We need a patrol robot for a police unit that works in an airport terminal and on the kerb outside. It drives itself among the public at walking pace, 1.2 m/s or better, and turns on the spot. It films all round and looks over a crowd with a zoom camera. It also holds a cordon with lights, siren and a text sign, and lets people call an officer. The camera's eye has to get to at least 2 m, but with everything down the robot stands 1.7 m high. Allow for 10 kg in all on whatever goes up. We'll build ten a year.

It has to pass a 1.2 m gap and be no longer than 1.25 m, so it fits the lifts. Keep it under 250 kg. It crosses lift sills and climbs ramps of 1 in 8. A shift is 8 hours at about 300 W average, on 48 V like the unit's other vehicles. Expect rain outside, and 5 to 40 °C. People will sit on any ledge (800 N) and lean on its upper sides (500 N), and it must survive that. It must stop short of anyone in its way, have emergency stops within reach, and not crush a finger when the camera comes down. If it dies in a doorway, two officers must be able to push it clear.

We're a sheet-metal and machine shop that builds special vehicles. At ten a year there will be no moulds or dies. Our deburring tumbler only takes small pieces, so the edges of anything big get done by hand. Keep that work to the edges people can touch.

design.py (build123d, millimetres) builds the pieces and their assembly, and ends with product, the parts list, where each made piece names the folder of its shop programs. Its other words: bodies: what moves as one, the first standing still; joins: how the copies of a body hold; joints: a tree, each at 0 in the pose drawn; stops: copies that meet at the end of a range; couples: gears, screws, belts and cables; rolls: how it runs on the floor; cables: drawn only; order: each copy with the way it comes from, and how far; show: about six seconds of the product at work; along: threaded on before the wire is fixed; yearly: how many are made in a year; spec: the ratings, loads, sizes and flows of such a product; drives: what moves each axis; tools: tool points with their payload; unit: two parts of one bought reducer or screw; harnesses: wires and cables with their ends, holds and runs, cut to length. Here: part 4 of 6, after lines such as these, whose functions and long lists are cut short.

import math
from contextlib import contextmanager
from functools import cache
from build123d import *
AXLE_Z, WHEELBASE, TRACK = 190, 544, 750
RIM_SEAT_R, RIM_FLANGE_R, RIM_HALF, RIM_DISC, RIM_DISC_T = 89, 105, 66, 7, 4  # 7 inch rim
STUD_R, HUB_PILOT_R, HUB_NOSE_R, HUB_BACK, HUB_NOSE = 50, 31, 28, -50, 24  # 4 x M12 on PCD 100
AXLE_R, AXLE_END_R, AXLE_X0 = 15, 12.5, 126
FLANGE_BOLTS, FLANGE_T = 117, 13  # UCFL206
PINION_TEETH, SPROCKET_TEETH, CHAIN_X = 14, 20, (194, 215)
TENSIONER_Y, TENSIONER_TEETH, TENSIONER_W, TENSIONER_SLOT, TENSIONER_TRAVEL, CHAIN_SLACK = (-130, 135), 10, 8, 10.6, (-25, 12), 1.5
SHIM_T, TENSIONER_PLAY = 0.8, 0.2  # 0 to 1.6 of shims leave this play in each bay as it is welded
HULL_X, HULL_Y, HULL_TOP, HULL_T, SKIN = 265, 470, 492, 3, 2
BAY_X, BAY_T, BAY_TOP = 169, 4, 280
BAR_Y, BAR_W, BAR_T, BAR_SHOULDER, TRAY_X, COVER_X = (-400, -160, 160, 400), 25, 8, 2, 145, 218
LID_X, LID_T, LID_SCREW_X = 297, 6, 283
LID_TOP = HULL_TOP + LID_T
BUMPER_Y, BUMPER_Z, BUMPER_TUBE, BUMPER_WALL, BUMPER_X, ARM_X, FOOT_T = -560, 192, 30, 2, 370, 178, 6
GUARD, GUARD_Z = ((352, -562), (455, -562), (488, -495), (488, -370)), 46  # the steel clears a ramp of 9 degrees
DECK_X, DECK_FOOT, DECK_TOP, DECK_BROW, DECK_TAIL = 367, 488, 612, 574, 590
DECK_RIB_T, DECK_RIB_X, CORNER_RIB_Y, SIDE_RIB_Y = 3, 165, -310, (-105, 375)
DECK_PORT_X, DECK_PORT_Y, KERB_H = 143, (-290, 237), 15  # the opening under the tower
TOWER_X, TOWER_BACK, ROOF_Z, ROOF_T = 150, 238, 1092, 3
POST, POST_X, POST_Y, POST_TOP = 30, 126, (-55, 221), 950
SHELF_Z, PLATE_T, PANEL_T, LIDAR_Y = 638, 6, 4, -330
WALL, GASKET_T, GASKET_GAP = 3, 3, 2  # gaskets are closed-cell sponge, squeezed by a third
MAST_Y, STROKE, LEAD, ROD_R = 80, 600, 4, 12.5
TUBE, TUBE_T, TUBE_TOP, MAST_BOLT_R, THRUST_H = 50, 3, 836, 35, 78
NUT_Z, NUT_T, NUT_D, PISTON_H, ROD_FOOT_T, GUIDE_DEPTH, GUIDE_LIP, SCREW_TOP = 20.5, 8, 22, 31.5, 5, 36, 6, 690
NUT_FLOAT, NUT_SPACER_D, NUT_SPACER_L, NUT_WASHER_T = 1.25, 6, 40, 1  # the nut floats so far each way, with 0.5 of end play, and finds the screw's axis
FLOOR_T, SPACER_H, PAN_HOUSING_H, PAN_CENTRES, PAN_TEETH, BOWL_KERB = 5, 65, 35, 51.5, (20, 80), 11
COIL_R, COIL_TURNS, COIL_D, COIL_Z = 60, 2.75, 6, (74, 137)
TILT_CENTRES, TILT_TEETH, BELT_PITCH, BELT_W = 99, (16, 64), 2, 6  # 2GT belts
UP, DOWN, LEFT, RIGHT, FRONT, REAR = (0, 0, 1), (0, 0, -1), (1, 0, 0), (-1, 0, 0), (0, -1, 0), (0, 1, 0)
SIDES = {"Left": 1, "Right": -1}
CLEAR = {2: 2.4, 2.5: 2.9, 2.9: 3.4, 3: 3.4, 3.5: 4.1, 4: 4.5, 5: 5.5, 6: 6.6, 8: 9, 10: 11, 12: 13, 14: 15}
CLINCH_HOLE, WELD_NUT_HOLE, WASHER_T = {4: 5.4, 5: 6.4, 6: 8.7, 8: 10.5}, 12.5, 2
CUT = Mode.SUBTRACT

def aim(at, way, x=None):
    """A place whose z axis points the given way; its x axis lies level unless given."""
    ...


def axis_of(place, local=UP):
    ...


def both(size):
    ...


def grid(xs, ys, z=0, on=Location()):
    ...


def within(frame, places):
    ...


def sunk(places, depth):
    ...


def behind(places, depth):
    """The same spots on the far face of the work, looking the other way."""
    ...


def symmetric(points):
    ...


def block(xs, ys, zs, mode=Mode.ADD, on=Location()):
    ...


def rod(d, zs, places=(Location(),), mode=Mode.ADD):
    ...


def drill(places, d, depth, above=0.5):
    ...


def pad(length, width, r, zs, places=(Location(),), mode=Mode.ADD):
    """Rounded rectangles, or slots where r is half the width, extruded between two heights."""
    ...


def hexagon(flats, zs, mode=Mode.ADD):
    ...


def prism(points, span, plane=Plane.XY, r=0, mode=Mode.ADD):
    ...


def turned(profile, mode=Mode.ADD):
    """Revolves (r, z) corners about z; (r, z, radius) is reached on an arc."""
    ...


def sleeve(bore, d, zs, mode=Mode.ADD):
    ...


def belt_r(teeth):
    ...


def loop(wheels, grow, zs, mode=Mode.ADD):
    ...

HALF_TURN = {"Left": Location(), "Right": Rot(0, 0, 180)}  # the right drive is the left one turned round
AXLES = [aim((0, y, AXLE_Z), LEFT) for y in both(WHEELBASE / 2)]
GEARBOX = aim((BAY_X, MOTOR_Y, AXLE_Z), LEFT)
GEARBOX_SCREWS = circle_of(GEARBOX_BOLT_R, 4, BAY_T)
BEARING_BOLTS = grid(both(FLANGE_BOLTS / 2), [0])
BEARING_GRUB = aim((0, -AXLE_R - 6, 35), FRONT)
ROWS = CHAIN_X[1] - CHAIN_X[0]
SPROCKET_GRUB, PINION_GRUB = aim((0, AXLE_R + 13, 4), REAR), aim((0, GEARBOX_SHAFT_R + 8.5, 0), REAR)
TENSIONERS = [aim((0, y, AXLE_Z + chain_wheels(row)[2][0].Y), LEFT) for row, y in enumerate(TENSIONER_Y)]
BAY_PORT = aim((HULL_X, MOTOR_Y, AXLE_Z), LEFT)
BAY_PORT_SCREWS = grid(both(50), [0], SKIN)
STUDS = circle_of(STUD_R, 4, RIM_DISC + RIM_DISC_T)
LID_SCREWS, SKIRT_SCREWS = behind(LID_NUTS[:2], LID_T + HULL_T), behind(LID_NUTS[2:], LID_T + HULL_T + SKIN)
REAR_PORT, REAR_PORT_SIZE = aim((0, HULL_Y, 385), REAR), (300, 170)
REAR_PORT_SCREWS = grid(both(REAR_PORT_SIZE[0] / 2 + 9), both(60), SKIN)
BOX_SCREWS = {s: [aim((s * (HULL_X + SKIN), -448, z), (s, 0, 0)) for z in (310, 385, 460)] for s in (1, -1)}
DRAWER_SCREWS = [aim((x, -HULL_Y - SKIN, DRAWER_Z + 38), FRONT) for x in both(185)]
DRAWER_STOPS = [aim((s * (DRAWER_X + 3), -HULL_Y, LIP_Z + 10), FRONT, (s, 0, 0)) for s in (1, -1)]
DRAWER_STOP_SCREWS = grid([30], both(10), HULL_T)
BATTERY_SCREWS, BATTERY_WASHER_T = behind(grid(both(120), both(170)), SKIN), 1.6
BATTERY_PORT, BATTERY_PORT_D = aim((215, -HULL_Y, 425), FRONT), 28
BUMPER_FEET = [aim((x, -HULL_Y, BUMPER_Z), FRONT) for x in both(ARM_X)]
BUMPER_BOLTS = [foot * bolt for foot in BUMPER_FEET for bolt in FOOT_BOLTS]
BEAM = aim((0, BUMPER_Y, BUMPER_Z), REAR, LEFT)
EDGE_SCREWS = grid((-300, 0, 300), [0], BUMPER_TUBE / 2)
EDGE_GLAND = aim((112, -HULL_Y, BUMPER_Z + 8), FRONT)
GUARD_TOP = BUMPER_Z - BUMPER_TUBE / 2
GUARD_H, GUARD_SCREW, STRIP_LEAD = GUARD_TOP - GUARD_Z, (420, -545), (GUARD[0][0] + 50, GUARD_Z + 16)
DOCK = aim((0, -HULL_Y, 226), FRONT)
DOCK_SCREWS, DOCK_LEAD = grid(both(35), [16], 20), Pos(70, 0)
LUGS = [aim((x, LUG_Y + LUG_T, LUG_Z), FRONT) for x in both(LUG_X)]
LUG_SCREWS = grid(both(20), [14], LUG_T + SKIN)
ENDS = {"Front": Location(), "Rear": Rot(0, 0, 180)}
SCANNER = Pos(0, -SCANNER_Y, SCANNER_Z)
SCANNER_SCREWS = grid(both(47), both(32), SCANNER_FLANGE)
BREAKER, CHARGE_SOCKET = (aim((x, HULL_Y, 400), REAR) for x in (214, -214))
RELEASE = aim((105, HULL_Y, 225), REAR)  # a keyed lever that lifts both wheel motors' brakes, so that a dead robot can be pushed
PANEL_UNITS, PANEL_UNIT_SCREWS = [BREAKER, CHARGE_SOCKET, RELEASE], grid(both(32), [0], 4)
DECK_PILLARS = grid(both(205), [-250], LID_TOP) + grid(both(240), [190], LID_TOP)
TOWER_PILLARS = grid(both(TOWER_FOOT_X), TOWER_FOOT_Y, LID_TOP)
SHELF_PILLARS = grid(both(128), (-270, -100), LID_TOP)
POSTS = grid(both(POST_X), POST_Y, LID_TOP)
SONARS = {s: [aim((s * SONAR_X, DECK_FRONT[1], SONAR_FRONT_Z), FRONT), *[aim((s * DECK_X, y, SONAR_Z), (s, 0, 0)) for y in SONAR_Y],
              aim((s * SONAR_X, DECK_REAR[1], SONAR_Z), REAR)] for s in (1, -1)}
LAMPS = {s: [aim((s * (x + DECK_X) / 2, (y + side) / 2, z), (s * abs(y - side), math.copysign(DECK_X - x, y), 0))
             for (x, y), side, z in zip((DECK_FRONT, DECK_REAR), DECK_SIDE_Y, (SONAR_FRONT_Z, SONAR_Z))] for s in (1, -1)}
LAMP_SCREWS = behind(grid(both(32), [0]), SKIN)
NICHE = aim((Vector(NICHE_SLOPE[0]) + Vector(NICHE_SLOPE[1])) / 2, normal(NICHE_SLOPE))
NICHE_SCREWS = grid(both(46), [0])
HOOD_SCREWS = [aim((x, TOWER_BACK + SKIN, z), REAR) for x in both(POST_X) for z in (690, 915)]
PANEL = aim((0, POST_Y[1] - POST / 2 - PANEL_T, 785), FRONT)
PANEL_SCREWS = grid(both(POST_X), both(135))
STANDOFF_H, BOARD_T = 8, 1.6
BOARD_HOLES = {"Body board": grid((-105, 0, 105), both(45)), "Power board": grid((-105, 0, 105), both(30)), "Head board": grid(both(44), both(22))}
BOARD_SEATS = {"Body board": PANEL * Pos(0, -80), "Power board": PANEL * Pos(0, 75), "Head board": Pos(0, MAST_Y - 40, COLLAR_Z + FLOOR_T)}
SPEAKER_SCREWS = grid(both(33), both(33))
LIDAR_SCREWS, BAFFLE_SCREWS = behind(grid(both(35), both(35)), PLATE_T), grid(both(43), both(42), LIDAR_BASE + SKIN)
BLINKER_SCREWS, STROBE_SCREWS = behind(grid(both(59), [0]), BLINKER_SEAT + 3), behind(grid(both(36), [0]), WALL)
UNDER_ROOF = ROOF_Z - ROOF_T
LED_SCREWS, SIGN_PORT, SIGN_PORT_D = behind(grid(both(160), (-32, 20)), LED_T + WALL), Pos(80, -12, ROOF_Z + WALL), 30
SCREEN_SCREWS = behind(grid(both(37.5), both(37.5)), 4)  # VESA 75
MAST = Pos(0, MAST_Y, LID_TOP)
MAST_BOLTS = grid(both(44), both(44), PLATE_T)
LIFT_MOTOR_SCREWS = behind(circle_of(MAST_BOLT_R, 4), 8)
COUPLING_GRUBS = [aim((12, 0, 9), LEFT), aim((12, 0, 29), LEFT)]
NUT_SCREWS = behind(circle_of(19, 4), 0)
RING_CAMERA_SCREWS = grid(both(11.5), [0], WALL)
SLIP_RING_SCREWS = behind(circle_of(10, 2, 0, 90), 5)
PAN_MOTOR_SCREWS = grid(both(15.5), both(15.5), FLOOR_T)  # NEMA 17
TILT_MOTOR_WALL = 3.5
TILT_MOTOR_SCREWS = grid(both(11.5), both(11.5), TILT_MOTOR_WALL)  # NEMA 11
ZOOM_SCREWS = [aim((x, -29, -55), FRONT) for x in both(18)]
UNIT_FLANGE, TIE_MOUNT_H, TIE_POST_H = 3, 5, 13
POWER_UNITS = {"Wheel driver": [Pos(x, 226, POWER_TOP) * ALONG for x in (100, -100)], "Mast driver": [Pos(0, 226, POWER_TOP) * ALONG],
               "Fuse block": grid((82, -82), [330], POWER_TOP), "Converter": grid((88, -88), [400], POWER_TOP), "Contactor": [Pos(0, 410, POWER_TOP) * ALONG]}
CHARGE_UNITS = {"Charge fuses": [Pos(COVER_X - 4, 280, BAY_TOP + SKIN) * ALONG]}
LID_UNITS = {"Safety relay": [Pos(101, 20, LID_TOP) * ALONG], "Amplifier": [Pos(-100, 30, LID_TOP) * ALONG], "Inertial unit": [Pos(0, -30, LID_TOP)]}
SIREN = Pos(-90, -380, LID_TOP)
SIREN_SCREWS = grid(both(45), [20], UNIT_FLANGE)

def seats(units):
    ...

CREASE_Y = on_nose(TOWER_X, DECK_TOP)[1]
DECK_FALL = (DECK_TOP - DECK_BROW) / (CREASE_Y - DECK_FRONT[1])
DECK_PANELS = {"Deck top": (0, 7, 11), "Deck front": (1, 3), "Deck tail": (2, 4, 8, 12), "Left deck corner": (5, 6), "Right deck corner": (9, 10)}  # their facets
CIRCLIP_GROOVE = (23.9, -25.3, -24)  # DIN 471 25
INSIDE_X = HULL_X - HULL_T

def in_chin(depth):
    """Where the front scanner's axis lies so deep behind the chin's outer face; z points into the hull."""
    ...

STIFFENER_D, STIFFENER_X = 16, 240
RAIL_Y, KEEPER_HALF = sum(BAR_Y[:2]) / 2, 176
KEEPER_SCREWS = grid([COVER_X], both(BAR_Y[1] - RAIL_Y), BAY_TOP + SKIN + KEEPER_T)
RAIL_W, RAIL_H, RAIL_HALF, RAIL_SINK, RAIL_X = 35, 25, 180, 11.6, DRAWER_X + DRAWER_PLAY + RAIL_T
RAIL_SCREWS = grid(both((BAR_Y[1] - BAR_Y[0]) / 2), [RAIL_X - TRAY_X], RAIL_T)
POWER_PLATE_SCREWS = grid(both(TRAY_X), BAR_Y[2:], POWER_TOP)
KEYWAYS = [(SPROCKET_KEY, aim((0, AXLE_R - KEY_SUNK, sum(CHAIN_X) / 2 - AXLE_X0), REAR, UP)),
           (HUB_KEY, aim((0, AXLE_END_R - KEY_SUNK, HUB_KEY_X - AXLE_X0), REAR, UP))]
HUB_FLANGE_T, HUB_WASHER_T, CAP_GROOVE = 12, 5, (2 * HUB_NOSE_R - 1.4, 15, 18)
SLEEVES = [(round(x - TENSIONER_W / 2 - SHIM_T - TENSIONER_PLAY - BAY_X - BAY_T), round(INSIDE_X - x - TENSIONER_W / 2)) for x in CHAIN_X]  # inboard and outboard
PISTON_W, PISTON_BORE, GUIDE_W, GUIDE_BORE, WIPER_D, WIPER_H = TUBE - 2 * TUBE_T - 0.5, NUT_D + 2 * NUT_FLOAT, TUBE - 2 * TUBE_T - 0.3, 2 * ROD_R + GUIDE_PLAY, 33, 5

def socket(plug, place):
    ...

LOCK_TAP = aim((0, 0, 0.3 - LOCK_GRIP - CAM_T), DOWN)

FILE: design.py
# ---------------------------------------------------------------- bought: mast and head

def make_lift_gearmotor():
    with BuildPart() as case:
        pad(60, 60, 5, (-8, 0))
        # its last cover holds encoder and brake
        turned([(0, 3), (24.5, 3), (25, 2.5), (25, -8), (29.5, -8), (29.5, -52), (28.5, -52), (28.5, -115), (24, -115), (24, -154), (22, -156), (0, -156)])
        drill([Pos(0, 0, 3)], 17.2, 15)
        drill(LIFT_MOTOR_SCREWS, CLEAR[5], 9)
    return case.part


def make_lift_shaft():
    with BuildPart() as shaft:
        turned([(0, -12), (8.5, -12), (8.5, 5), (7, 5), (7, 33.5), (6.5, 34), (0, 34)])
        block((6, 8), both(5), (14, 34), CUT)
    return shaft.part


def make_coupling():  # hubs and spider as one
    with BuildPart() as coupling:
        turned([(7, 0), (15, 0), (15, 15), (14, 15), (14, 21), (15, 21), (15, 36), (4, 36), (4, 19), (7, 19)])
        drill(COUPLING_GRUBS, 5, 10, 4)
    return coupling.part


def make_lead_screw():  # Tr16x4; its journal of 10 is turned from under the thread's root of 11.5
    with BuildPart() as screw:
        turned([(0, -41), (3.5, -41), (4, -40.5), (4, -25), (5, -25), (5, WASHER_T), (8, WASHER_T), (8, SCREW_TOP - 2), (6, SCREW_TOP), (0, SCREW_TOP)])
        block((3, 6), both(5), (-41, -27), CUT)
    return screw.part


def make_lead_nut():
    with BuildPart() as nut:
        pad(41, 41, 6, (0, NUT_T))
        rod(NUT_D, (NUT_T, 32))
        rod(16.1, (0, 32), mode=CUT)
        drill(NUT_SCREWS, NUT_SPACER_D + 2 * NUT_FLOAT, 9)
    return nut.part


def make_wiper():
    seat, lip = WIPER_D / 2 + 0.15, ROD_R - 0.35  # drawn free: it is squeezed by 11%
    with BuildPart() as wiper:
        turned([(14, 0), (seat, 0), (seat, WIPER_H), (lip, WIPER_H), (lip, WIPER_H - 1)])
    return wiper.part


def make_limit_switch():
    with BuildPart() as switch:
        rod(8, (-TUBE_T + 0.2, 24))
    return switch.part


HEAD_SOCKETS = {"Hall sensor": ("JST SH 3", aim((0, -6, 2), FRONT)), "Tilt motor": ("JST ZH 4", aim((0, 8, -45), DOWN)),  # plugs that pass spindle and trunnion
                "Zoom camera": ("JST SH 6", aim((-25, 14, -62), RIGHT)), "Infrared lamp": ("JST SH 2", aim((0, 0, -26), DOWN))}


def stepper(side, length, screws, d, depth):
    with BuildPart() as case:
        block(both(side / 2), both(side / 2), (-length, 0))
        chamfer(case.edges().filter_by(Axis.Z), side / 14)
        rod(22, (0, 2))
        drill([Pos(0, 0, 2)], 5.2, 14)
        drill([Pos(p.position.X, p.position.Y) for p in screws], d, depth)
    return case.part


def make_pan_motor():
    return stepper(42, 40, PAN_MOTOR_SCREWS, 3, 4.5)


def make_tilt_motor():
    with BuildPart() as motor:
        add(stepper(28, 45, TILT_MOTOR_SCREWS, 2.5, 3.5))
        socket(*HEAD_SOCKETS["Tilt motor"])
    return motor.part


def make_stepper_shaft(length):
    with BuildPart() as shaft:
        rod(5, (-12, length))
        block((2, 3), both(3), (3, length), CUT)
    return shaft.part


def pulley(teeth, bore, grub_z, *collars):
    """A 2GT pulley about its belt's middle plane; its hub and flange are (diameter, from, to), and the set screw lies on +x."""
    with BuildPart() as wheel:
        rod(2 * belt_r(teeth), both(BELT_W / 2 + 0.5))
        for d, *zs in collars:
            rod(d, zs)
        rod(bore, both(20), mode=CUT)
        drill([aim((30, 0, grub_z), LEFT)], 3, 30)
        with PolarLocations(belt_r(teeth), teeth):
            Box(1.4, 1.1, BELT_W + 1, mode=CUT)
    return wheel.part


def make_pan_pulley():
    return pulley(PAN_TEETH[1], 25, 8.5, (38, -7, 13))


def make_pan_pinion():
    return pulley(PAN_TEETH[0], 5, -7.5, (16, -11, -3.5), (16, 3.5, 4.5))


def make_tilt_pulley():
    return pulley(TILT_TEETH[1], 8, 0)


def make_tilt_pinion():
    return pulley(TILT_TEETH[0], 5, 6.5, (14, 3.5, 9.5), (14, -4.5, -3.5))


def make_belt(teeth, centres):  # without its teeth
    wheels = [(Vector(), belt_r(teeth[0])), (Vector(centres, 0), belt_r(teeth[1]))]
    with BuildPart() as belt:
        loop(wheels, 0.8, both(BELT_W / 2))
        loop(wheels, 0, both(BELT_W / 2), CUT)
    return belt.part


def make_slip_ring():
    with BuildPart() as stator:
        turned([(0, -5), (13, -5), (13, -3), (6.25, -3), (6.25, 22), (3.1, 22), (3.1, 20.1), (4.6, 20.1), (4.6, 0), (0, 0)])
        drill(SLIP_RING_SCREWS, CLEAR[2.5], 3)
    return stator.part


def make_slip_ring_rotor():
    with BuildPart() as rotor:
        rod(9, (0, 20))
        rod(6, (20, 27))
    return rotor.part


def make_hall_sensor():
    with BuildPart() as sensor:
        pad(10, 12, 1, (0, 4))
        socket(*HEAD_SOCKETS["Hall sensor"])
    return sensor.part


def make_zoom_camera():
    with BuildPart() as camera:
        pad(50, 50, 5, (-76, 0))
        turned([(0, 0), (20, 0), (20, 3.5), (17, 3.5), (11, 1), (0, 2.5)])
        drill(sunk(ZOOM_SCREWS, 4), 3, 6)
        socket(*HEAD_SOCKETS["Zoom camera"])
    return camera.part


def make_infrared_lamp():
    with BuildPart() as lamp:
        turned([(0, -26), (12, -26), (12, 0), (9, 0), (9, 3.5), (8, 3.5), (3, 0), (0, 2)])
        socket(*HEAD_SOCKETS["Infrared lamp"])
    return lamp.part


def make_disc(d, h):
    with BuildPart() as disc:
        rod(d, (0, h))
    return disc.part


# ---------------------------------------------------------------- standard parts

PITCH = {2.5: 0.45, 3: 0.5, 4: 0.7, 5: 0.8, 6: 1, 8: 1.25, 10: 1.5, 12: 1.75, 14: 2, 16: 1.5}  # M16 is the glands' fine thread
HEADS = {"ISO4762": {2.5: (4.5, 2.5, 2), 3: (5.5, 3, 2.5), 4: (7, 4, 3), 5: (8.5, 5, 4), 6: (10, 6, 5), 8: (13, 8, 6), 12: (18, 12, 10)},
         "ISO7380": {3: (5.7, 1.65, 2), 4: (7.6, 2.2, 2.5), 5: (9.5, 2.75, 3), 6: (10.5, 3.3, 4), 8: (14, 4.4, 5)},
         "ISO4017": {8: (13, 5.3, 0), 10: (16, 6.4, 0), 12: (18, 7.5, 0), 14: (21, 8.8, 0)},
         "ISO10642": {3: (6.72, 1.86, 2), 5: (11.2, 3.1, 3)}, "TAPPING": {2.9: (5.5, 2.4, 2), 3.5: (6.6, 2.9, 2.5)}}  # across, high, key


def make_screw(standard, d, length):
    wide, high, key = HEADS[standard][d]
    r, point = d / 2, (0.1 * d, 0.8 * d) if standard == "TAPPING" else (d / 2 - min(0.12 * d, 0.6), min(0.12 * d, 0.6))
    shank = [(0, -length), (point[0], -length), (r, point[1] - length)]
    with BuildPart() as screw:
        if standard == "ISO4017":
            turned([*shank, (r, 0), (0, 0)])
            hexagon(wide, (0, high))
        elif standard == "ISO10642":
            turned([*shank, (r, -high), (wide / 2, 0), (0, 0)])
            hexagon(key, (-0.4 * d, 0), CUT)
        else:
            crown = [(wide / 2, high)] if standard == "ISO4762" else [(wide / 2, 0.2 * high), (0.4 * wide, 0.65 * high), (0.25 * wide, high)]
            turned([*shank, (r, 0), (wide / 2, 0), *crown, (0, high)])
            hexagon(key, (0.4 * high, high), CUT)
    return screw.part


def make_carriage_bolt(d, length):
    with BuildPart() as bolt:
        turned([(0, -length), (d / 2 - 0.6, -length), (d / 2, 0.6 - length), (d / 2, 0), (1.1 * d, 0), (1.1 * d, 1), (0.7 * d, 0.35 * d), (0.25 * d, d / 2), (0, d / 2)])
        pad(d + 0.2, d + 0.2, 1, (-0.35 * d, 0))
    return bolt.part


def make_set_screw(d, length):
    with BuildPart() as screw:
        turned([(0, -length), (0.38 * d, -length), (d / 2, 0.12 * d - length), (d / 2, 0), (0, 0)])
        hexagon(d / 2, (-0.4 * length, 0), CUT)
    return screw.part


def make_nut(d, flats, high):
    with BuildPart() as nut:
        hexagon(flats, (0, high))
        rod(d, (0, high), mode=CUT)
    return nut.part


def make_lock_nut(d, flats, high):
    with BuildPart() as nut:
        add(make_nut(d, flats, high))
        turned([(d / 2, high), (0.47 * flats, high), (0.4 * flats, high + 0.3 * d), (d / 2, high + 0.3 * d)])
    return nut.part


def make_weld_nut():  # DIN 929 M10
    with BuildPart() as nut:
        add(make_nut(10, 17, 8))
        sleeve(10, WELD_NUT_HOLE - 0.2, (-1.15, 0))
    return nut.part


def make_clinch_nut(d):
    wide, high = {4: (7.9, 2), 5: (8.7, 2), 6: (11, 4), 8: (12.7, 5.5)}[d]
    with BuildPart() as nut:
        turned([(d / 2, -0.9), (CLINCH_HOLE[d] / 2, -0.9), (CLINCH_HOLE[d] / 2, 0), (wide / 2, 0), (wide / 2, high), (d / 2, high)])
    return nut.part


def make_ring(bore, d, z0, z1):
    """Washers, heat-set inserts and the inner rings of ball bearings."""
    with BuildPart() as ring:
        sleeve(bore, d, (z0, z1))
    return ring.part


def make_circlip():
    with BuildPart() as clip:
        rod(28.6, (-1.2, 0), [Pos(-0.7, 0)])
        pad(5, 11, 2, (-1.2, 0), [Pos(13.6, 0)])
        rod(CIRCLIP_GROOVE[0], (-2, 1), mode=CUT)
        block((0, 20), both(1), (-2, 1), CUT)
        drill(grid([13.8], both(3.2)), 2, 2)
    return clip.part


def make_outer_ring(inner, d, width):
    """A ball bearing's outer ring with its seals, which lie a little below its faces."""
    r, lip = inner / 2 + 0.05, (inner + 2 * d) / 6
    with BuildPart() as ring:
        turned([(r, 0.3), (lip, 0.3), (lip, 0), (d / 2, 0), (d / 2, width), (lip, width), (lip, width - 0.3), (r, width - 0.3)])
    return ring.part


def make_spacer(d, flats, high, stud):
    with BuildPart() as spacer:
        hexagon(flats, (0, high))
        rod(d, (-stud, 0))
        drill([Pos(0, 0, high)], d, min(high - 2, 10))
    return spacer.part


def make_slot_nut():
    """Its origin lies in the face of the profile; a sprung ball keeps it where it is set in an upright slot."""
    with BuildPart() as nut:
        prism(symmetric([(3.9, -0.8), (3.9, -2.2), (7.8, -2.2), (7.8, -4.6), (4.6, -7.8)]), both(9), Plane.XZ)
        with Locations((0, 6, -7)):
            Sphere(2)
        drill([Location()], 6, 9)
    return nut.part


def make_grommet(hole, sheet):
    r = hole / 2
    with BuildPart() as grommet:
        turned([(r, 0), (r + 3, 0), (r + 2, 2), (r - 2, 2), (r - 3, 1), (r - 3, -sheet - 2), (r - 2, -sheet - 3), (r - 0.5, -sheet - 3), (r + 1.5, -sheet), (r, -sheet)])
    return grommet.part


def make_blanking_plug(hole, sheet):
    r = hole / 2
    with BuildPart() as plug:
        turned([(0, 1.5), (r + 1, 1.5), (r + 2, 0), (r, 0), (r, -sheet), (r + 0.6, -sheet), (r - 1, -sheet - 2), (0, -sheet - 2)])
    return plug.part


def make_gland(d, flats, high, bore):
    with BuildPart() as gland:
        turned([(0, -8), (d / 2, -8), (d / 2, 5.5), (flats * 0.55, 5.5), (flats * 0.55, high - 6), (flats * 0.4, high), (0, high)])
        hexagon(flats, (0, 3.5))
        rod(bore, (-8, high), mode=CUT)
    return gland.part


# ---------------------------------------------------------------- pieces list

WHITE, BLACK, GRAPHITE = "#f1efec paint", "#1d1e20 paint", "#26272c paint"
STEEL, SHEET_ALLOY, BAR_ALLOY, ACETAL = "mild steel S235", "aluminium 5052-H32", "aluminium 6061-T6", "acetal (POM)"
MADE = {
    (STEEL, BLACK): ["Belly", "Left side plate", "Right side plate", "Bay wall", "Cross bar", "Stiffener", "Belly lug", "Bay cover", "Front box", "Drawer",
                     "Bumper beam", "Bumper arm", "Bumper foot", "Wheel guard", "Guard top", "Rear cover", "Drawer stop", "Scanner fork"],
    (SHEET_ALLOY, BLACK): ["Skirt"],
    (SHEET_ALLOY, WHITE): [*DECK_PANELS, "Nose", "Scanner cover", "Scanner baffle", "Tower side", "Tower back", "Roof", "Left side box", "Right side box", "Hatch",
                           "Fan hood", "Sign blank", "Sign frame", "Deck front rib", "Deck corner rib", "Deck side rib", "Tower foot", "Deck kerb", "Tower doubler"],
    (BAR_ALLOY, WHITE): ["Hatch pivot"],
    (SHEET_ALLOY, "aluminium"): ["Chain cover", "Lid", "Power plate", "Frame top", "Shelf", "Board panel", "Mast foot", "Mast bracket", "Mast strap",
                                 "Collar floor", "Pan plate", "Pan cap", "Drawer keeper"],
    (BAR_ALLOY, "aluminium"): ["Deck pillar", "Shelf pillar", "Thrust housing", "Head flange", "Pan housing", "Pan spindle", "Drive trunnion", "Hollow trunnion",
                               "Pod spar"],
    ("aluminium 6063-T6", "aluminium"): ["Post", "Mast tube"],
    ("steel C45", "zinc steel"): ["Axle", "Hub", *[f"Tensioner sleeve {length}" for pair in SLEEVES for length in pair]],
    ("stainless steel 304", "stainless steel"): ["Lug plate", "Lock cam", "Rod foot"],
    ("stainless steel 2205", "stainless steel"): ["Mast rod"],
    (ACETAL, "white plastic"): ["Drawer rail", "Piston", "Gib", "Guide", "Stop sleeve"],
    ("PA12", WHITE): ["Camera niche", "Left pod front", "Left pod rear", "Right pod front", "Right pod rear", "Left sign case", "Right sign case", "Nose cap",
                      "Turret front", "Turret rear", "Neck", "Ring cover", "Collar", "Bowl"],
    ("PA12", "white plastic"): ["Pivot block", "Hatch keeper"],
    ("PA12", GRAPHITE): ["Screen hood", "Neck spacer", "Yoke", "Cheek", "Ball", "Bezel"],
    ("acrylic", "#08080a plastic"): ["Face window", "Sign window"],
    ("FR4", "green plastic"): ["Body board", "Power board", "Head board"],
    ("foam", "dark grey foam"): ["Filter mat", "Gib pad", "Turret gasket", "Aerial gasket", "Scanner seal"],
    ("rubber EPDM", "black rubber"): ["Well seal"],
}


def thread(place, d, depth, male=False, pitch=None):
    return {"male": male, "d": d, "pitch": pitch or PITCH[d], "from": place.position, "to": (place * Pos(0, 0, -depth)).position}


def tapped(places, d, depth):
    return [thread(p, d, depth) for p in places]


def barrel(d, pitch, length, top=0):
    return [thread(Pos(0, 0, top), d, length, True, pitch)]


def bought(name, grams, finish="black plastic", threads=(), **more):
    return {"bought": name, "grams": grams, "finish": finish, **({"threads": threads} if threads else {}), **more}


def grub_thread(r, z, bore):
    return tapped([aim((r, 0, z), LEFT)], 3, r - bore / 2)


WHEEL_GEARMOTOR = ("brushless servo gearmotor 48 V 1000 W 3000 rpm, planetary gearbox 30:1, spring-applied brake 1.5 N m with release lever, "
                   "safety-rated absolute encoder with sin/cos tracks")
LIFT_GEARMOTOR = "brushless servo gearmotor 48 V 100 W 3000 rpm, planetary gearbox 5:1, spring-applied brake 0.3 N m, absolute encoder for 4096 turns"
LEAD_SCREW = "trapezoidal lead screw Tr16x4 with machined ends and bronze flange nut"
FLANGE_UNIT = "flange bearing unit UCFL206, 30 bore, triple-lip seals"
THRUST_BEARING = "angular-contact ball bearing 7000, 10 x 26 x 8"
IDLER = "idler sprocket 08B-1, 10 hardened teeth, on a sealed ball bearing 6001"
BRAKE_RELEASE = "keyed quarter-turn lever with detents for two Bowden cables, with interlock switch 24 V 1 A"
PAN_STEPPER, TILT_STEPPER = "stepper motor NEMA 17, 0.4 N m, 1 A", "stepper motor NEMA 11, 0.12 N m, 0.67 A"
SLIP_RING, CAM_LOCK = "capsule slip ring 12.5, 18 ways of 2 A, for 100 Mbit Ethernet", "cam lock M16, quarter turn with detent"
BOUGHT = {
    "Tyre": bought("tubeless pneumatic tyre 15x6.00-7, rib tread", 3300, "#242220 rubber", material="rubber NR"),
    "Rim": bought("pressed steel rim 7 inch, 4 holes on 100, with valve", 2600, "zinc steel", material=STEEL),
    "Hub cap": bought("snap-on hub dust cap 56", 25, material="PP"),
    "Flange bearing": bought(FLANGE_UNIT, 720, "#27496d paint"),
    "Bearing insert": bought(FLANGE_UNIT, 180, "steel", tapped(sunk([BEARING_GRUB], 0.8), 6, 5.2)),
    "Sprocket": bought("chain sprocket 08B-1, 20 hardened teeth, bore 30 with keyway", 520, "blackened steel", tapped(sunk([SPROCKET_GRUB], -1), 6, 10.7)),
    "Pinion": bought("double chain sprocket 08B-1, 14 hardened teeth, bore 22 with keyway", 330, "blackened steel", tapped(sunk([PINION_GRUB], -1.5), 6, 7.2)),
    "Long chain": bought("roller chain 08B-1, 70 links", 620, "steel"),
    "Short chain": bought("roller chain 08B-1, 50 links", 440, "steel"),
    "Tensioner": bought(IDLER, 55, "blackened steel"),
    "Tensioner inner ring": bought(IDLER, 6, "steel"),
    "Tensioner shim": bought("shim rings DIN 988 12x18, stacked to suit", 1, "steel"),
    "Weld nut M10": bought("hexagon weld nut DIN 929 M10", 10, "steel", tapped([Pos(0, 0, 8)], 10, 9.15), material=STEEL),
    "Tensioner bolt": bought("cup head bolt with short square ISO 8678 M10x110, 8.8", 75, "zinc steel", barrel(10, PITCH[10], 26, -84)),
    "Release body": bought(BRAKE_RELEASE, 190),
    "Release lever": bought(BRAKE_RELEASE, 70, "#e2b714 paint"),
    "Wheel gearmotor": bought(WHEEL_GEARMOTOR, 7400, "#303236 paint", tapped(sunk(GEARBOX_SCREWS, BAY_T), 6, 15)),
    "Gearmotor shaft": bought(WHEEL_GEARMOTOR, 280, "steel"),
    "Sprocket key": bought("parallel key DIN 6885 A 8x7x28", 12, "steel"),
    "Hub key": bought("parallel key DIN 6885 A 8x7x50", 21, "steel"),
    "Hub washer": bought("hardened washer DIN 6340 13x35x5", 32, "zinc steel"),
    "Safety edge": bought("rubber safety contact edge 740 on its rail, 8k2, overtravel 20, with two separate pairs wired through", 650, "#2c2a28 rubber",
                          tapped(sunk(EDGE_SCREWS, BUMPER_TUBE), 5, 12)),
    **{f"{side} guard strip": bought(f"self-adhesive hollow rubber safety contact strip 30 x 34 with flexible lip, 8k2, overtravel 20, mitred, lead at the {side.lower()}",
                                     170, "#2c2a28 rubber", material="rubber EPDM") for side in SIDES},
    "Ring pad": bought("self-adhesive safety contact pad, ring 140 x 196 x 3, 8k2, trips at 20 N", 50, "#f1efec plastic"),
    "Dock contacts": bought("charging contact block, two poles, 60 V 30 A, with blocking diode", 380),
    "Battery": bought("LiFePO4 battery pack 48 V 60 Ah with BMS protection, 80 A fuse and thermistor, state of charge on CAN", 32000, "#24466e paint", tapped(sunk(BATTERY_SCREWS, SKIN), 6, 12)),
    "Main breaker": bought("main switch and circuit breaker 60 V DC 63 A", 190, "#b3261e plastic"),
    "Charge socket": bought("charging socket 60 V 30 A with cap", 110),
    "Wheel driver": bought("servo driver 48 V 25 A, 50 A peak, CAN, brake chopper, separate logic supply, absolute feedback with its sin/cos tracks passed on, "
                           "run input, two-channel safe torque off and safe brake output", 480, "#3c4652 paint"),
    "Mast driver": bought("servo driver 48 V 5 A, CAN, current limit, separate logic supply, absolute feedback, run input, two-channel safe torque off and safe brake output", 220, "#3c4652 paint"),
    "Fuse block": bought("fuse block 60 V 80 A with return bar, fuses 2 x 30 A and 2 x 10 A", 300),
    "Charge fuses": bought("fuse block 60 V 80 A with return bar, fuses 2 x 25 A", 220),
    "Converter": bought("DC-DC converter 48 V in, 240 W, output and limit set to 24 V 10 A or 12 V 12 A", 280, "aluminium"),
    "Contactor": bought("DC contactor 60 V 100 A with mirror contact, precharge relay and 22 ohm resistor, coil 24 V 3 W with suppressor", 380),
    "Safety relay": bought("modular two-channel safety relay 24 V 5 W with four 8k2 inputs, three scanner ports with field switching, speed monitor for two axes, "
                           "pulse-tested timed outputs, feedback loop, automatic and monitored manual reset", 390, "#e2b714 plastic"),
    "Amplifier": bought("audio amplifier 12 V, two channels of 10 W", 220, "aluminium"),
    "Inertial unit": bought("inertial measuring unit, USB 5 V 0.5 W", 55, "#d96c1a paint"),
    "Navigation computer": bought("fanless industrial computer 24 V 45 W with CAN", 1400, "#55595e paint"),
    "Video computer": bought("fanless video computer 24 V 50 W, six GMSL camera inputs", 1400, "#55595e paint"),
    "Router": bought("cellular and Wi-Fi router with Ethernet switch 24 V 10 W", 420, "aluminium"),
    "Siren": bought("siren horn 12 V 15 W", 380),
    "Lidar": bought("safety laser scanner 270 degrees with two safe outputs and four switched fields, 24 V 8 W, Ethernet", 1100, "#101114 plastic",
                    tapped(sunk(LIDAR_SCREWS, PLATE_T), 5, 12) + tapped(sunk(BAFFLE_SCREWS, SKIN), 4, 9)),
    "Floor scanner": bought("compact safety laser scanner, range 3 m, with two safe outputs and four switched fields, 24 V 6 W", 500, "#101114 plastic"),
    "Depth camera": bought("stereo depth camera, USB 5 V 2 W", 80, threads=tapped(sunk(NICHE_SCREWS, WALL), 3, 7)),
    "Sonar": bought("ultrasonic range sensor M16, 12 V 0.3 W, RS-485", 20, threads=barrel(16, 1.5, 30)),
    "Deck lamp": bought("red LED marker lamp 12 V 1 W", 30, "#e0202a plastic", tapped(sunk(LAMP_SCREWS, SKIN), 4, 8)),
    "Blinker": bought("red and blue LED blinker module, two rows, 12 V 6 W", 80, "#4c4a48 plastic"),
    "Strobe": bought("LED strobe lamp, six lenses, 12 V 6 W", 45, "#cfc4b2 plastic", tapped(sunk(STROBE_SCREWS, WALL), 3, 6)),
    "Aerial": bought("dome aerial 148 for cellular and Wi-Fi, stud M16", 240, "white plastic", barrel(16, 1.5, 16)),
    "LED panel": bought("LED matrix display 64 x 16 with controller, 12 V 15 W, RS-485", 420, "#2d2e24 plastic", tapped(sunk(LED_SCREWS, WALL), 3, 7)),
    "Screen": bought("LCD monitor 8 inch behind cover glass, 12 V 8 W, HDMI, VESA 75", 700, "#0c0e14 plastic", tapped(sunk(SCREEN_SCREWS, 4), 4, 8)),
    "Call button": bought("stainless push button 22 with red ring, 24 V 2 A", 35, "#a8443c paint", barrel(22, 1, 20)),
    "Reset button": bought("blue push button 22, 24 V 2 A", 35, "#1f4fa8 plastic", barrel(22, 1, 20)),
    "Stop button": bought("latching emergency stop button 22, two normally closed contacts, 24 V 3 A", 45, "#c8201a plastic", barrel(22, 1, 20)),
    "Button nut": bought("panel nut M22x1", 5, "steel", [thread(Pos(0, 0, 4), 22, 4, pitch=1)]),
    "Microphone": bought("electret microphone in a bonded holder", 4),
    "Speaker": bought("loudspeaker 80 square, 8 ohm 10 W", 260, threads=tapped(sunk(SPEAKER_SCREWS, SKIN), 4, 7)),
    "Fan": bought("fan 80 x 80 x 25, 12 V 2 W", 80),
    "Lock body": bought(CAM_LOCK, 18, "chrome", barrel(16, 1.5, 17.5)),
    "Lock barrel": bought(CAM_LOCK, 14, "chrome", tapped([LOCK_TAP], 4, 10)),
    "Cam washer": bought("wide washer ISO 7093 M4", 1, "zinc steel"),
    "Knob": bought("pull knob 20, M5", 30, "chrome", tapped([Rot(180, 0, 0)], 5, 12)),
    "Battery grommet": bought("open grommet, bore 22, for a hole of 28 in sheet of 3", 4, "black rubber", material="rubber EPDM"),
    "Fan grommet": bought("open grommet, bore 16, for a hole of 22 in sheet of 2", 2, "black rubber", material="rubber EPDM"),
    "Tie mount": bought("self-adhesive cable tie mount 19 x 19", 1, "white plastic", material="ABS"),
    "Tie post": bought("screw-on cable tie post M5", 2, threads=tapped([Rot(180, 0, 0)], 5, 8)),
    "Blanking plug": bought("blanking plug for a hole of 9 in a wall of 3", 1, "black rubber", material="rubber EPDM"),
    "Wide washer M8": bought("hardened washer DIN 6340 8.4x23x4", 11, "zinc steel"),
    "Lift gearmotor": bought(LIFT_GEARMOTOR, 1650, "#303236 paint"),
    "Lift shaft": bought(LIFT_GEARMOTOR, 60, "steel"),
    "Coupling": bought("jaw coupling 30 x 36, bores 14 and 8", 55, "aluminium", [thread(p, 5, depth) for p, depth in zip(sunk(COUPLING_GRUBS, -3), (8, 11))]),
    "Lead screw": bought(LEAD_SCREW, 880, "steel", barrel(10, 1, 10, -15)),
    "Lead nut": bought(LEAD_SCREW, 135, "bronze"),
    "Nut spacer": bought("steel spacer sleeve 4.3 x 6 x 40", 4, "zinc steel"),
    "Wide washer M4": bought("wide washer DIN 9021 4.3x12x1", 1, "zinc steel"),
    "Thrust inner ring": bought(THRUST_BEARING, 6, "steel"),
    "Thrust outer ring": bought(THRUST_BEARING, 13, "steel"),
    "Ring camera": bought("GMSL camera module, 90 degree lens, 1.5 W over its coax lead", 40, "#08080a plastic", tapped(sunk(RING_CAMERA_SCREWS, WALL), 3, 7)),
    "Strap spacer": bought("spacer sleeve 5.3 x 10 x 50", 8, "aluminium"),
    "Flange pin": bought("coiled spring pin ISO 8750 6x40", 5, "steel", material="spring steel"),
    "Wiper": bought("rod wiper 25 x 33 x 5", 2, "black rubber", material="rubber NBR"),
    "Limit switch": bought("inductive limit switch M8x1, flush, 3 mm on all metals, NPN, 10 to 30 V", 12, "steel", barrel(8, 1, 24 + TUBE_T - 0.2, 24)),
    "Clinch nut M8": bought("self-clinching nut M8 for a hole of 10.5", 3, "zinc steel", tapped([Pos(0, 0, 5.5)], 8, 6.4)),
    "Slot nut": bought("slot nut M6 for slot 8, with spring ball", 9, "zinc steel", tapped([Pos(0, 0, -0.8)], 6, 7)),
    "Board standoff": bought("hexagon standoff M3 x 8, male and female", 2, "brass", tapped([Pos(0, 0, STANDOFF_H)], 3, 6) + barrel(3, 0.5, 4)),
    "Pan spacer": bought("hexagon standoff M4 x 65, male and female", 26, "zinc steel", tapped([Pos(0, 0, SPACER_H)], 4, 10) + barrel(4, 0.7, 5)),
    "Bearing spacer": bought("ground bearing spacer ring 25.1 x 28.5 x 10", 11, "steel"),
    "Pan motor": bought(PAN_STEPPER, 275, "#303236 paint", tapped(sunk(PAN_MOTOR_SCREWS, FLOOR_T), 3, 4.5)),
    "Pan motor shaft": bought(PAN_STEPPER, 5, "steel"),
    "Tilt motor": bought(TILT_STEPPER, 150, "#303236 paint", tapped(sunk(TILT_MOTOR_SCREWS, TILT_MOTOR_WALL), 2.5, 3.5)),
    "Tilt motor shaft": bought(TILT_STEPPER, 4, "steel"),
    "Pan pulley": bought("timing pulley 2GT, 80 teeth, bore 25", 50, "aluminium", grub_thread(19, 8.5, 25)),
    "Pan pinion": bought("timing pulley 2GT, 20 teeth, bore 5", 6, "aluminium", grub_thread(8, -7.5, 5)),
    "Tilt pulley": bought("timing pulley 2GT, 64 teeth, bore 8", 22, "aluminium", grub_thread(19, 0, 8)),
    "Tilt pinion": bought("timing pulley 2GT, 16 teeth, bore 5", 4, "aluminium", grub_thread(7, 6.5, 5)),
    "Pan belt": bought("timing belt 210-2GT-6", 2, "black rubber", material="rubber CR"),
    "Tilt belt": bought("timing belt 280-2GT-6", 2, "black rubber", material="rubber CR"),
    "Circlip": bought("circlip DIN 471 25", 2, "blackened steel", material="spring steel", flexible=True),
    "Slip ring": bought(SLIP_RING, 10),
    "Slip ring rotor": bought(SLIP_RING, 2),
    "Hall sensor": bought("Hall home sensor 5 V", 1),
    "Zoom camera": bought("IP zoom camera block 30x, 12 V 5 W", 260, "#101114 plastic", tapped(sunk(ZOOM_SCREWS, 4), 3, 6)),
    "Infrared lamp": bought("infrared lamp 12 V 2 W with light sensor", 30, "#3a3524 plastic"),
    "Lens glass": bought("glass disc 53 x 2", 11, "clear", material="glass"),
    "Lamp glass": bought("glass disc 26 x 2", 3, "clear", material="glass"),
    **{name: {"bought": standard} for name, standard in {
        "Pan inner ring": "BEARING 6805", "Pan outer ring": "BEARING 6805", "Tilt inner ring": "BEARING 6803", "Tilt outer ring": "BEARING 6803",
        "Magnet": "MAGNET 6x3", "Gland M12": "GLAND M12", "Gland M16": "GLAND M16", "Hatch pin": "ISO2338 5x30", "Washer M10": "ISO7089 M10", "Insert M3": "INSERT M3x6",
        "Insert M4": "INSERT M4x8", "Insert M5": "INSERT M5x8", "Clinch nut M4": "CLINCH M4", "Clinch nut M5": "CLINCH M5", "Clinch nut M6": "CLINCH M6",
        "Nut M10": "ISO7040 M10", "Nut M12": "ISO7040 M12", "Nut M14": "ISO7040 M14", "Thin nut M8": "ISO4035 M8x1", "Washer M6": "ISO7089 M6", "Tilt stop pin": "ISO2338 5x14",
        "Bearing nut": "ISO4035 M10x1", "Gland nut": "ISO4035 M12x1.5", "Thin nut M16": "ISO4035 M16x1.5"}.items()},
}
SCREW_KINDS = {"Cap screw": "ISO4762", "Button screw": "ISO7380", "Bolt": "ISO4017", "Countersunk screw": "ISO10642", "Set screw": "ISO4026", "Tapping screw": "TAPPING"}


# ---------------------------------------------------------------- fitting: every copy's place, body, joins and step

class Fitting:
    """Collects the copies in the order in which they are fitted."""

    def __init__(self):
        self.places, self.bodies, self.joins, self.steps, self.body = {}, {"frame": []}, [], [], "frame"

    def copy(self, piece, place, body=None):
        self.places.setdefault(piece, []).append(place)
        name = f"{piece}-{len(self.places[piece])}"
        self.bodies.setdefault(body or self.body, []).append(name)
        return name

    def place(self, name):
        piece, _, number = name.rpartition("-")
        return self.places[piece][int(number) - 1]

    def step(self, names, way=None, travel=60, **how):
        self.steps.append({"put": names, **({"from": [round(v, 6) for v in way], "travel": travel} if way is not None else {}), **how})

    def reroute(self, *moves):
        """Gives the last step a way of several moves."""
        self.steps[-1] = {"put": self.steps[-1]["put"], "path": moves}

    def put(self, piece, place=Location(), way=None, travel=60, join=None, to=(), **how):
        name = self.copy(piece, place)
        self.step([name], way, travel, **how)
        self.joins += [[name, other, join] for other in ([to] if isinstance(to, str) else to)]
        return name

    def each(self, piece, places, travel=20, join=None, to=(), back=False):
        """Copies that come in along their own z; those that come from one side share a step."""
        names, ways = [], {}
        for place in places:
            names.append(self.copy(piece, place))
            ways.setdefault(tuple(round(v, 6) + 0 for v in axis_of(place, DOWN if back else UP)), []).append(names[-1])
            self.joins += [[names[-1], to, join]] if join else []
        for way, alike in ways.items():
            self.step(alike, way, travel)
        return names

    def unit(self, fixed, moving, place, body, way, travel=60, fixed_body=None):
        """The two parts of a bought unit, of which the second turns with the given body."""
        names = [self.copy(fixed, place, fixed_body), self.copy(moving, place, body)]
        self.step(names, way, travel)
        return names

    def screws(self, kind, size, places):
        BOUGHT[f"{kind} {size}"] = {"bought": f"{SCREW_KINDS[kind]} {size}"}
        return self.each(f"{kind} {size}", places, float(size.partition("x")[2]) + (20 if kind == "Set screw" else 4))

    def clinch(self, d, places, depth, sheet):
        self.each(f"Clinch nut M{d}", behind(places, depth), 8, "press", sheet)

    @contextmanager
    def on(self, body):
        before, self.body = self.body, body
        yield
        self.body = before

    @contextmanager
    def group(self, name, way, travel):
        outer, self.steps = self.steps, []
        yield
        outer.append({"group": name, "steps": self.steps})
        self.steps = outer
        self.step([f"@{name}"], way, travel)


# Screws in tapped metal, set screws and the lead screw's nut go in with medium thread locker.
fit = Fitting()


def deck_ties(s):
    under, slope = DECK_TOP - SKIN, Vector(0, DECK_FALL, -1).normalized()
    return [((s * 205, 100, under), DOWN, LEFT, 9.8), ((s * 270, -20, under), DOWN, REAR, 7), ((s * 270, -190, under), DOWN, REAR, 7),
            (Vector(s * 200, CREASE_Y - 60, DECK_TOP - 60 * DECK_FALL) + slope * SKIN, slope, (0, 1, DECK_FALL), 6.5), ((s * 272, 215, under), DOWN, REAR, 7)]


MAST_FRONT, MAST_BACK = MAST_Y - TUBE / 2, MAST_Y + TUBE / 2
TIES = {  # tie mounts, by the copy that they are stuck on: spot, the way they face, the way the bundle runs, its diameter
    "Cross bar-2": {"dock": ((112, BAR_Y[1], BAY_TOP - BAR_T), DOWN, REAR, 9.2), "edge": ((84, BAR_Y[1], BAY_TOP - BAR_T), DOWN, REAR, 5),
                    "Front scanner": ((56, BAR_Y[1], BAY_TOP - BAR_T), DOWN, REAR, 5.4)},
    "Cross bar-3": {"Rear scanner": ((-40, BAR_Y[2], BAY_TOP - BAR_T), DOWN, REAR, 5.4)},
    "Bay wall-1": {"dock 2": ((BAY_X, 70, 264), RIGHT, (0, 1, 0.4), 9.2)},
    "Left side plate-1": {f"battery {k}": ((INSIDE_X, y, 400), RIGHT, REAR, 15.8) for k, y in enumerate(range(-340, 111, 150), 1)},
    "Lid-1": {"siren 1": ((-50, -70, LID_TOP), UP, REAR, 3.9), "siren 2": ((-85, -250, LID_TOP), UP, REAR, 3.9), "depth": ((-20, -250, LID_TOP), UP, REAR, 4),
              "Front scanner 2": ((90, 130, LID_TOP), UP, REAR, 5.4), "Rear scanner 2": ((68, 130, LID_TOP), UP, REAR, 5.4)},
    "Post-1": {"Right post": ((POST / 2 - POST_X, POST_Y[0], 850), LEFT, UP, 3), "line": ((-POST_X, POST_Y[0] + POST / 2, 770), REAR, UP, 3)},
    "Post-3": {"Left post": ((POST_X - POST / 2, POST_Y[0], 830), RIGHT, UP, 3), "ring 2": ((POST_X, POST_Y[0] + POST / 2, 790), REAR, UP, 3)},
    "Post-4": {"trunk": ((POST_X - POST / 2, POST_Y[1], 550), RIGHT, (0, -1, 1), 17)},
    **{host: {f"{side} deck {k}": deck_ties(s)[k - 1] for side, s in SIDES.items() for k in ties} for host, ties in (("Deck top-1", (1, 2, 3, 5)), ("Deck front-1", [4]))},
    "Roof-1": {"Left roof": ((112, 110, UNDER_ROOF), DOWN, REAR, 9.8), "Right roof": ((-112, 110, UNDER_ROOF), DOWN, REAR, 8.2),
               "call button": ((122, -100, UNDER_ROOF), DOWN, REAR, 3.9)},
    **{f"Tower side-{k}": {f"{side} wall": ((s * (TOWER_X - SKIN), 60, 978), (-s, 0, 0), REAR, 4)} for k, (side, s) in enumerate(SIDES.items(), 1)},
    "Mast tube-1": {"sound": ((-TUBE / 2, MAST_Y + 10, 620), RIGHT, (0, 1, 1), 7.8), "can": ((-TUBE / 2, MAST_Y, 730), RIGHT, REAR, 3.7),
                    "shelf supply": ((-TUBE / 2, MAST_Y, 825), RIGHT, REAR, 8.2), "head data": ((TUBE / 2, MAST_Y, 742), LEFT, REAR, 4.5),
                    "stops": ((TUBE / 2, MAST_Y, 815), LEFT, UP, 8.2), "video supply": ((TUBE / 2, MAST_Y - 8, 905), LEFT, REAR, 3.9),
                    "speaker": ((0, MAST_FRONT, 680), FRONT, LEFT, 3.5), "cameras": ((0, MAST_FRONT, 1112), FRONT, UP, 5.5),
                    "ring 1": ((TUBE / 2, MAST_Y - 14, 1075), LEFT, UP, 3),
                    "limit 1": ((13, MAST_BACK, 760), REAR, UP, 3.2), "limit 2": ((13, MAST_BACK, 900), REAR, UP, 3.2), "limit 3": ((13, MAST_BACK, 1040), REAR, UP, 3.2),
                    "head 1": ((-11, MAST_BACK, 830), REAR, UP, COIL_D), "head 2": ((-11, MAST_BACK, 1075), REAR, UP, COIL_D),
                    "head 3": ((-8, MAST_BACK, 1273), REAR, (-1, 0, 0.6), COIL_D)},
}
MOUNTS = {}


def fit_ties(*hosts):
    for host in hosts:
        places = [aim(spot, face, along) for spot, face, along, _ in TIES[host].values()]
        for (name, (*_, along, d)), place, mount in zip(TIES[host].items(), places, fit.each("Tie mount", places, 15, "glue", host)):
            MOUNTS[name] = {"tie": mount, "at": (place * Pos(0, 0, TIE_MOUNT_H + 0.2 + d / 2)).position, "along": along}


def weld_chassis():
    belly = fit.put("Belly")
    fit.clinch(6, DRAWER_SCREWS, SKIN + HULL_T, belly)
    fit.clinch(5, [stop * screw for stop in DRAWER_STOPS for screw in DRAWER_STOP_SCREWS], 2 * HULL_T, belly)
    fit.clinch(5, within(REAR_PORT, REAR_PORT_SCREWS), SKIN + HULL_T, belly)
    fit.clinch(6, within(DOCK, DOCK_SCREWS), 20 + HULL_T, belly)
    fit.clinch(4, [unit * screw for unit in PANEL_UNITS for screw in PANEL_UNIT_SCREWS], 4 + HULL_T, belly)
    fit.each("Weld nut M10", behind(BUMPER_BOLTS, FOOT_T + HULL_T), 12, "weld", belly)
    for turn in ENDS.values():
        fit.put("Scanner fork", turn * SCANNER, join="weld", to=belly, path=[axis_of(turn, REAR) * 20, (0, 0, 330)])
    # All MIG fillet welds; bay walls and side plates are clamped to the cross bars' shoulders and ends before they are tacked.
    walls = [fit.put("Bay wall", turn, UP, 380, "weld", belly) for turn in HALF_TURN.values()]
    plates = []
    for side, turn in HALF_TURN.items():
        with fit.group(f"{side.lower()} side plate", axis_of(turn, LEFT), 60):
            plates.append(fit.put(f"{side} side plate", turn, join="weld", to=belly))
            fit.clinch(5, within(turn * BAY_PORT, BAY_PORT_SCREWS) + BOX_SCREWS[SIDES[side]], SKIN + HULL_T, plates[-1])
    for y in BAR_Y:
        fit.put("Cross bar", Pos(0, y, BAY_TOP), UP, 240, "weld", walls + plates)
    fit.put("Stiffener", aim((0, -HULL_Y - STIFFENER_D / 2, 268), LEFT), FRONT, 30, "weld", belly)
    for lug in LUGS:
        fit.put("Belly lug", lug, DOWN, 60, "weld", belly)
    for lug in LUGS:
        fit.put("Lug plate", lug, FRONT)
        fit.screws("Button screw", "M5x8", within(lug, LUG_SCREWS))
    for bar in ("Cross bar-2", "Cross bar-3"):
        fit_ties(bar)
        fit.reroute((0, 0, -15), (0, 60, 0), (0, 0, 260))


def fit_flange_bearing(seat, wall, wheel, travel):
    fit.unit("Flange bearing", "Bearing insert", seat, wheel, axis_of(seat), travel)
    fit.screws("Bolt", "M14x40", behind(within(seat, BEARING_BOLTS), wall))
    fit.each("Nut M14", sunk(within(seat, BEARING_BOLTS), -FLANGE_T), 25)

def fit_axle(axis, wheel, outer_row):
    out = axis_of(axis)
    seats = [axis * Pos(0, 0, BAY_X) * Rot(180, 0, 0), axis * Pos(0, 0, HULL_X) * Rot(0, 0, 180)]
    sprocket = axis * Pos(0, 0, sum(CHAIN_X) / 2) * Rot(0, 180 * outer_row, 0)
    fit_flange_bearing(seats[0], BAY_T, wheel, 60)
    with fit.on(wheel):
        with fit.group(f"{wheel} axle", out, 200):
            shaft = [fit.put("Axle", axis * Pos(0, 0, AXLE_X0)), fit.put("Sprocket key", axis * Pos(0, 0, AXLE_X0) * KEYWAYS[0][1], UP, 20)]
        fit.put("Sprocket", sprocket, UP, 360, aside={name: out * 110 for name in shaft})
    fit_flange_bearing(seats[1], HULL_T, wheel, 150)
    with fit.on(wheel):
        fit.screws("Set screw", "M6x6", [seat * BEARING_GRUB for seat in seats])
        fit.screws("Set screw", "M6x10", [sprocket * SPROCKET_GRUB])


def fit_drive(side):
    turn, drive = HALF_TURN[side], f"{side.lower()} drive"
    gearbox, out = turn * GEARBOX, axis_of(turn, LEFT)
    pinion = gearbox * Pos(0, 0, sum(CHAIN_X) / 2 - BAY_X)
    for row, axis in enumerate(within(turn, AXLES)):
        fit_axle(axis, wheel_name(side, axis), row)
    fit.step([fit.copy("Wheel gearmotor", gearbox), fit.copy("Gearmotor shaft", gearbox, drive)], path=[out * -54, (0, 0, 360)])
    fit.screws("Cap screw", "M6x16", within(gearbox, GEARBOX_SCREWS))
    with fit.on(drive):
        fit.put("Pinion", pinion, out, 120)
        fit.screws("Set screw", "M6x6", [pinion * PINION_GRUB])
    fit.put("Long chain", pinion * Pos(0, 0, -ROWS / 2) * Rot(0, 180, 0), in_place="wound")  # each is closed by its connecting link, at the bay's port
    fit.put("Short chain", pinion * Pos(0, 0, ROWS / 2), in_place="wound")


def fit_tensioner(side, row):
    """The bolt's square lies in the bay wall's slot, so one spanner sets the chain from the wheel well."""
    axis = HALF_TURN[side] * TENSIONERS[row]
    middle, name = axis * Pos(0, 0, CHAIN_X[row]), wheel_name(side, axis).replace("wheel", "tensioner")
    shim, out, (inboard, outboard) = middle * Rot(180, 0, 0) * Pos(0, 0, TENSIONER_W / 2), axis_of(axis), SLEEVES[row]
    with fit.group(name, UP, 300):
        fit.put(f"Tensioner sleeve {inboard}", shim * Pos(0, 0, SHIM_T))
        fit.put("Tensioner shim", shim, out, 20)
        wheel = fit.copy("Tensioner", middle * Rot(0, 0, -90), name)
        fit.step([wheel, fit.copy("Tensioner inner ring", middle)], out, 20)
        fit.put(f"Tensioner sleeve {outboard}", middle * Pos(0, 0, TENSIONER_W / 2), out, 20)
    fit.reroute((0, 0, 10), (0, -math.copysign(16, axis.position.Y), 0), (0, 0, 290))
    fit.each("Tensioner bolt", behind([axis], -BAY_X), 114)
    fit.each("Washer M10", sunk([axis], -HULL_X))
    fit.each("Nut M10", sunk([axis], -HULL_X - WASHER_T))
    k = len(fit.places["Pinion"])
    IDLERS[name] = (middle, f"{side.lower()} drive", wheel, f"Pinion-{k}", f"{('Long', 'Short')[row]} chain-{k}")


def close_bay(side):
    turn = HALF_TURN[side]
    fit.put("Bay cover", turn * BAY_PORT, axis_of(turn, LEFT))
    fit.screws("Button screw", "M5x10", within(turn * BAY_PORT, BAY_PORT_SCREWS))
    with fit.group(f"{side.lower()} chain cover", UP, 230):
        cover = fit.put("Chain cover", turn * Pos(COVER_X, 0, BAY_TOP))
        if side == "Left":
            fit.clinch(4, seats(CHARGE_UNITS), UNIT_FLANGE + SKIN, cover)
            fit_units(CHARGE_UNITS)
    fit.screws("Button screw", "M5x10", grid([SIDES[side] * COVER_X], BAR_Y[2:], BAY_TOP + SKIN))


def wheel_name(side, axis):
    return f"{side.lower()} {'front' if axis.position.Y < 0 else 'rear'} wheel"


def fit_wheel(side, axis):
    name, wheel, out = wheel_name(side, axis), axis * Pos(0, 0, TRACK / 2), axis_of(axis)
    with fit.on(name):
        fit.put("Hub key", axis * Pos(0, 0, AXLE_X0) * KEYWAYS[1][1], UP, 20)
        with fit.group(f"{name} hub", out, 100):
            hub = fit.put("Hub", wheel)
            fit.screws("Cap screw", "M12x35", behind(within(wheel, STUDS), RIM_DISC_T + HUB_FLANGE_T))
        fit.put("Hub washer", wheel * Pos(0, 0, HUB_NOSE), out, 20)
        fit.screws("Bolt", "M12x25", [wheel * Pos(0, 0, HUB_NOSE + HUB_WASHER_T)])
        with fit.group(name, out, 160):
            rim = fit.put("Rim", wheel)
            WHEELS[name] = (wheel, fit.put("Tyre", wheel, out, 170, "press", rim))
        fit.each("Nut M12", within(wheel, STUDS))
        fit.put("Hub cap", wheel, out, 80, "snap", hub)


def fit_bumper():
    """Four bolts in weld nuts and one plug, all reached from outside, free the bumper with its guards for a change of a front wheel."""
    fit.put("Dock contacts", DOCK, FRONT)
    fit.screws("Button screw", "M6x30", within(DOCK, DOCK_SCREWS))
    fit.each("Gland M12", [EDGE_GLAND])
    fit.each("Gland nut", behind([EDGE_GLAND], HULL_T))
    with fit.group("bumper", FRONT, 220):
        beam = fit.put("Bumper beam", BEAM)
        for foot in BUMPER_FEET:
            arm = fit.put("Bumper arm", foot * Pos(0, 0, FOOT_T), REAR, 30, "weld", beam)
            fit.put("Bumper foot", foot, REAR, 30, "weld", arm)
        for over in (0, 180):
            guard = fit.put("Wheel guard", Pos(0, 0, GUARD_Z + GUARD_H / 2) * Rot(0, over, 0), DOWN, 30, "weld", beam)
            fit.put("Guard top", Pos(0, 0, GUARD_Z + GUARD_H - FOOT_T / 2) * Rot(0, over, 0), DOWN, 170, "weld", [beam, guard])
        fit.put("Safety edge", BEAM, FRONT, 40)
        fit.screws("Cap screw", "M5x12", sunk(within(BEAM, EDGE_SCREWS), BUMPER_TUBE - BUMPER_WALL))
        fit.reroute((0, 2 * BUMPER_TUBE, 0))
        for k, (side, s) in enumerate(SIDES.items(), 1):
            screw = Pos(s * GUARD_SCREW[0], GUARD_SCREW[1], GUARD_TOP)
            fit.put(f"{side} guard strip", way=FRONT, travel=200, join="glue", to=f"Wheel guard-{k}")
            fit.screws("Cap screw", "M5x12", [screw])
            (post,) = fit.each("Tie post", behind([screw], FOOT_T))
            MOUNTS[f"{side} guard"] = {"tie": post, "at": screw.position - (0, 0, FOOT_T + TIE_POST_H + 1.7), "along": LEFT}
    fit.screws("Bolt", "M10x25", BUMPER_BOLTS)


def fit_floor_scanners():
    for turn in ENDS.values():
        inward = axis_of(turn, REAR) * 110
        fit.put("Scanner seal", turn * in_chin(HULL_T + GASKET_T / 2), join="glue", to="Belly-1", path=[(0, 0, 2), inward, (0, 0, 360)])
        fit.put("Floor scanner", turn * SCANNER, path=[(0, 0, 25), inward, (0, 0, 350)])
        fit.screws("Cap screw", "M5x12", within(turn * SCANNER, SCANNER_SCREWS))


def fit_units(units):
    for kind, places in units.items():
        fit.each(kind, places, 80)
    fit.screws("Cap screw", "M4x8", seats(units))


def fit_rails():
    for side, s in SIDES.items():
        rail, keeper = Pos(s * RAIL_X, RAIL_Y, BAY_TOP) * Rot(0, 0, s * 90), Pos(0, RAIL_Y) * HALF_TURN[side]
        fit.put("Drawer rail", rail, UP, 230)
        fit.screws("Countersunk screw", "M5x16", sunk(within(rail, RAIL_SCREWS), 0.2))
        fit.put("Drawer keeper", keeper, UP, 230)
        fit.screws("Cap screw", "M5x12", within(keeper, KEEPER_SCREWS))


def fit_supply():
    fit_ties("Left side plate-1", "Bay wall-1")
    fit.each("Battery grommet", [BATTERY_PORT], 20, "snap", "Belly-1")
    with fit.group("power plate", UP, 240):
        fit.put("Power plate")
        fit_units(POWER_UNITS)
    fit.screws("Cap screw", "M5x12", POWER_PLATE_SCREWS)
    fit.put("Main breaker", BREAKER, REAR)
    fit.unit("Release body", "Release lever", RELEASE, "brake release", REAR, 70)
    fit.put("Charge socket", CHARGE_SOCKET, REAR)
    fit.screws("Button screw", "M4x12", [unit * screw for unit in PANEL_UNITS for screw in PANEL_UNIT_SCREWS])


def fit_frame():
    nuts = sunk(HOOD_SCREWS, 2 * SKIN) + sunk(within(PANEL, PANEL_SCREWS), PANEL_T)
    with fit.group("lid", UP, 60):
        lid = fit.put("Lid")
        fit.clinch(6, [turn * nut for turn in HALF_TURN.values() for nut in LID_SCREWS + sunk(SKIRT_SCREWS, SKIN)], HULL_T + LID_T, lid)
        fit.clinch(8, within(MAST, MAST_BOLTS), PLATE_T + LID_T, lid)
        fit_units(LID_UNITS)
        fit.put("Siren", SIREN, UP)
        fit.screws("Cap screw", "M4x8", within(SIREN, SIREN_SCREWS))
        for piece, places in (("Post", POSTS), ("Deck pillar", DECK_PILLARS + TOWER_PILLARS), ("Shelf pillar", SHELF_PILLARS)):
            fit.each(piece, places)
        fit.screws("Cap screw", "M8x20", behind(POSTS + DECK_PILLARS + TOWER_PILLARS + SHELF_PILLARS, LID_T))
        for nut in nuts:
            fit.put("Slot nut", nut, UP, 320)
        fit_ties("Lid-1", "Post-1", "Post-3", "Post-4")
    for turn in HALF_TURN.values():
        fit.put("Skirt", turn, axis_of(turn, LEFT), 200)
        fit.screws("Button screw", "M6x16", within(turn, LID_SCREWS + SKIRT_SCREWS))


def fit_deck():
    with fit.group("deck", UP, 480):
        top = fit.put("Deck top")
        front = fit.put("Deck front", way=FRONT, join="weld", to=top)  # all TIG, the tail's own corners too, dressed flush
        fit.put("Deck tail", way=REAR, join="weld", to=top)
        for side, s in SIDES.items():
            corner = fit.put(f"{side} deck corner", way=(s * 0.6, -0.6, 0.5), join="weld", to=[top, front])
            fit.put("Deck front rib", Pos(s * DECK_RIB_X, 0), DOWN, 130, "weld", front)  # TIG stitches
            fit.put("Deck corner rib", Pos(0, CORNER_RIB_Y) * HALF_TURN[side], DOWN, 130, "weld", [top, corner])
            for y in SIDE_RIB_Y:
                fit.put("Deck side rib", Pos(0, y) * HALF_TURN[side], DOWN, 130, "weld", top)
        kerbs = [fit.put("Deck kerb", Pos(0, sum(DECK_PORT_Y) / 2, DECK_TOP) * turn, UP, 30, "weld", top) for turn in HALF_TURN.values()]
        fit.joins.append([*kerbs, "weld"])
        with fit.group("camera niche", DOWN, 100):
            fit.put("Camera niche", join="glue", to=front)
            fit.put("Depth camera", NICHE, -axis_of(NICHE))
            fit.screws("Button screw", "M3x8", within(NICHE, NICHE_SCREWS))
        for s in (1, -1):
            fit.each("Sonar", SONARS[s], 35)
            fit.each("Thin nut M16", behind(SONARS[s], SKIN), 32)
            fit.each("Deck lamp", LAMPS[s])
            fit.screws("Cap screw", "M4x8", [lamp * screw for lamp in LAMPS[s] for screw in LAMP_SCREWS])
        fit_ties(front, top)
    fit.screws("Button screw", "M8x16", sunk(DECK_PILLARS, LID_TOP - DECK_TOP))


def board_place(name):
    return BOARD_SEATS[name] * Pos(0, 0, STANDOFF_H)


def fit_board(name):
    fit.each("Board standoff", within(BOARD_SEATS[name], BOARD_HOLES[name]))
    fit.each(name, [board_place(name)])
    fit.screws("Button screw", "M3x6", sunk(within(board_place(name), BOARD_HOLES[name]), -BOARD_T))
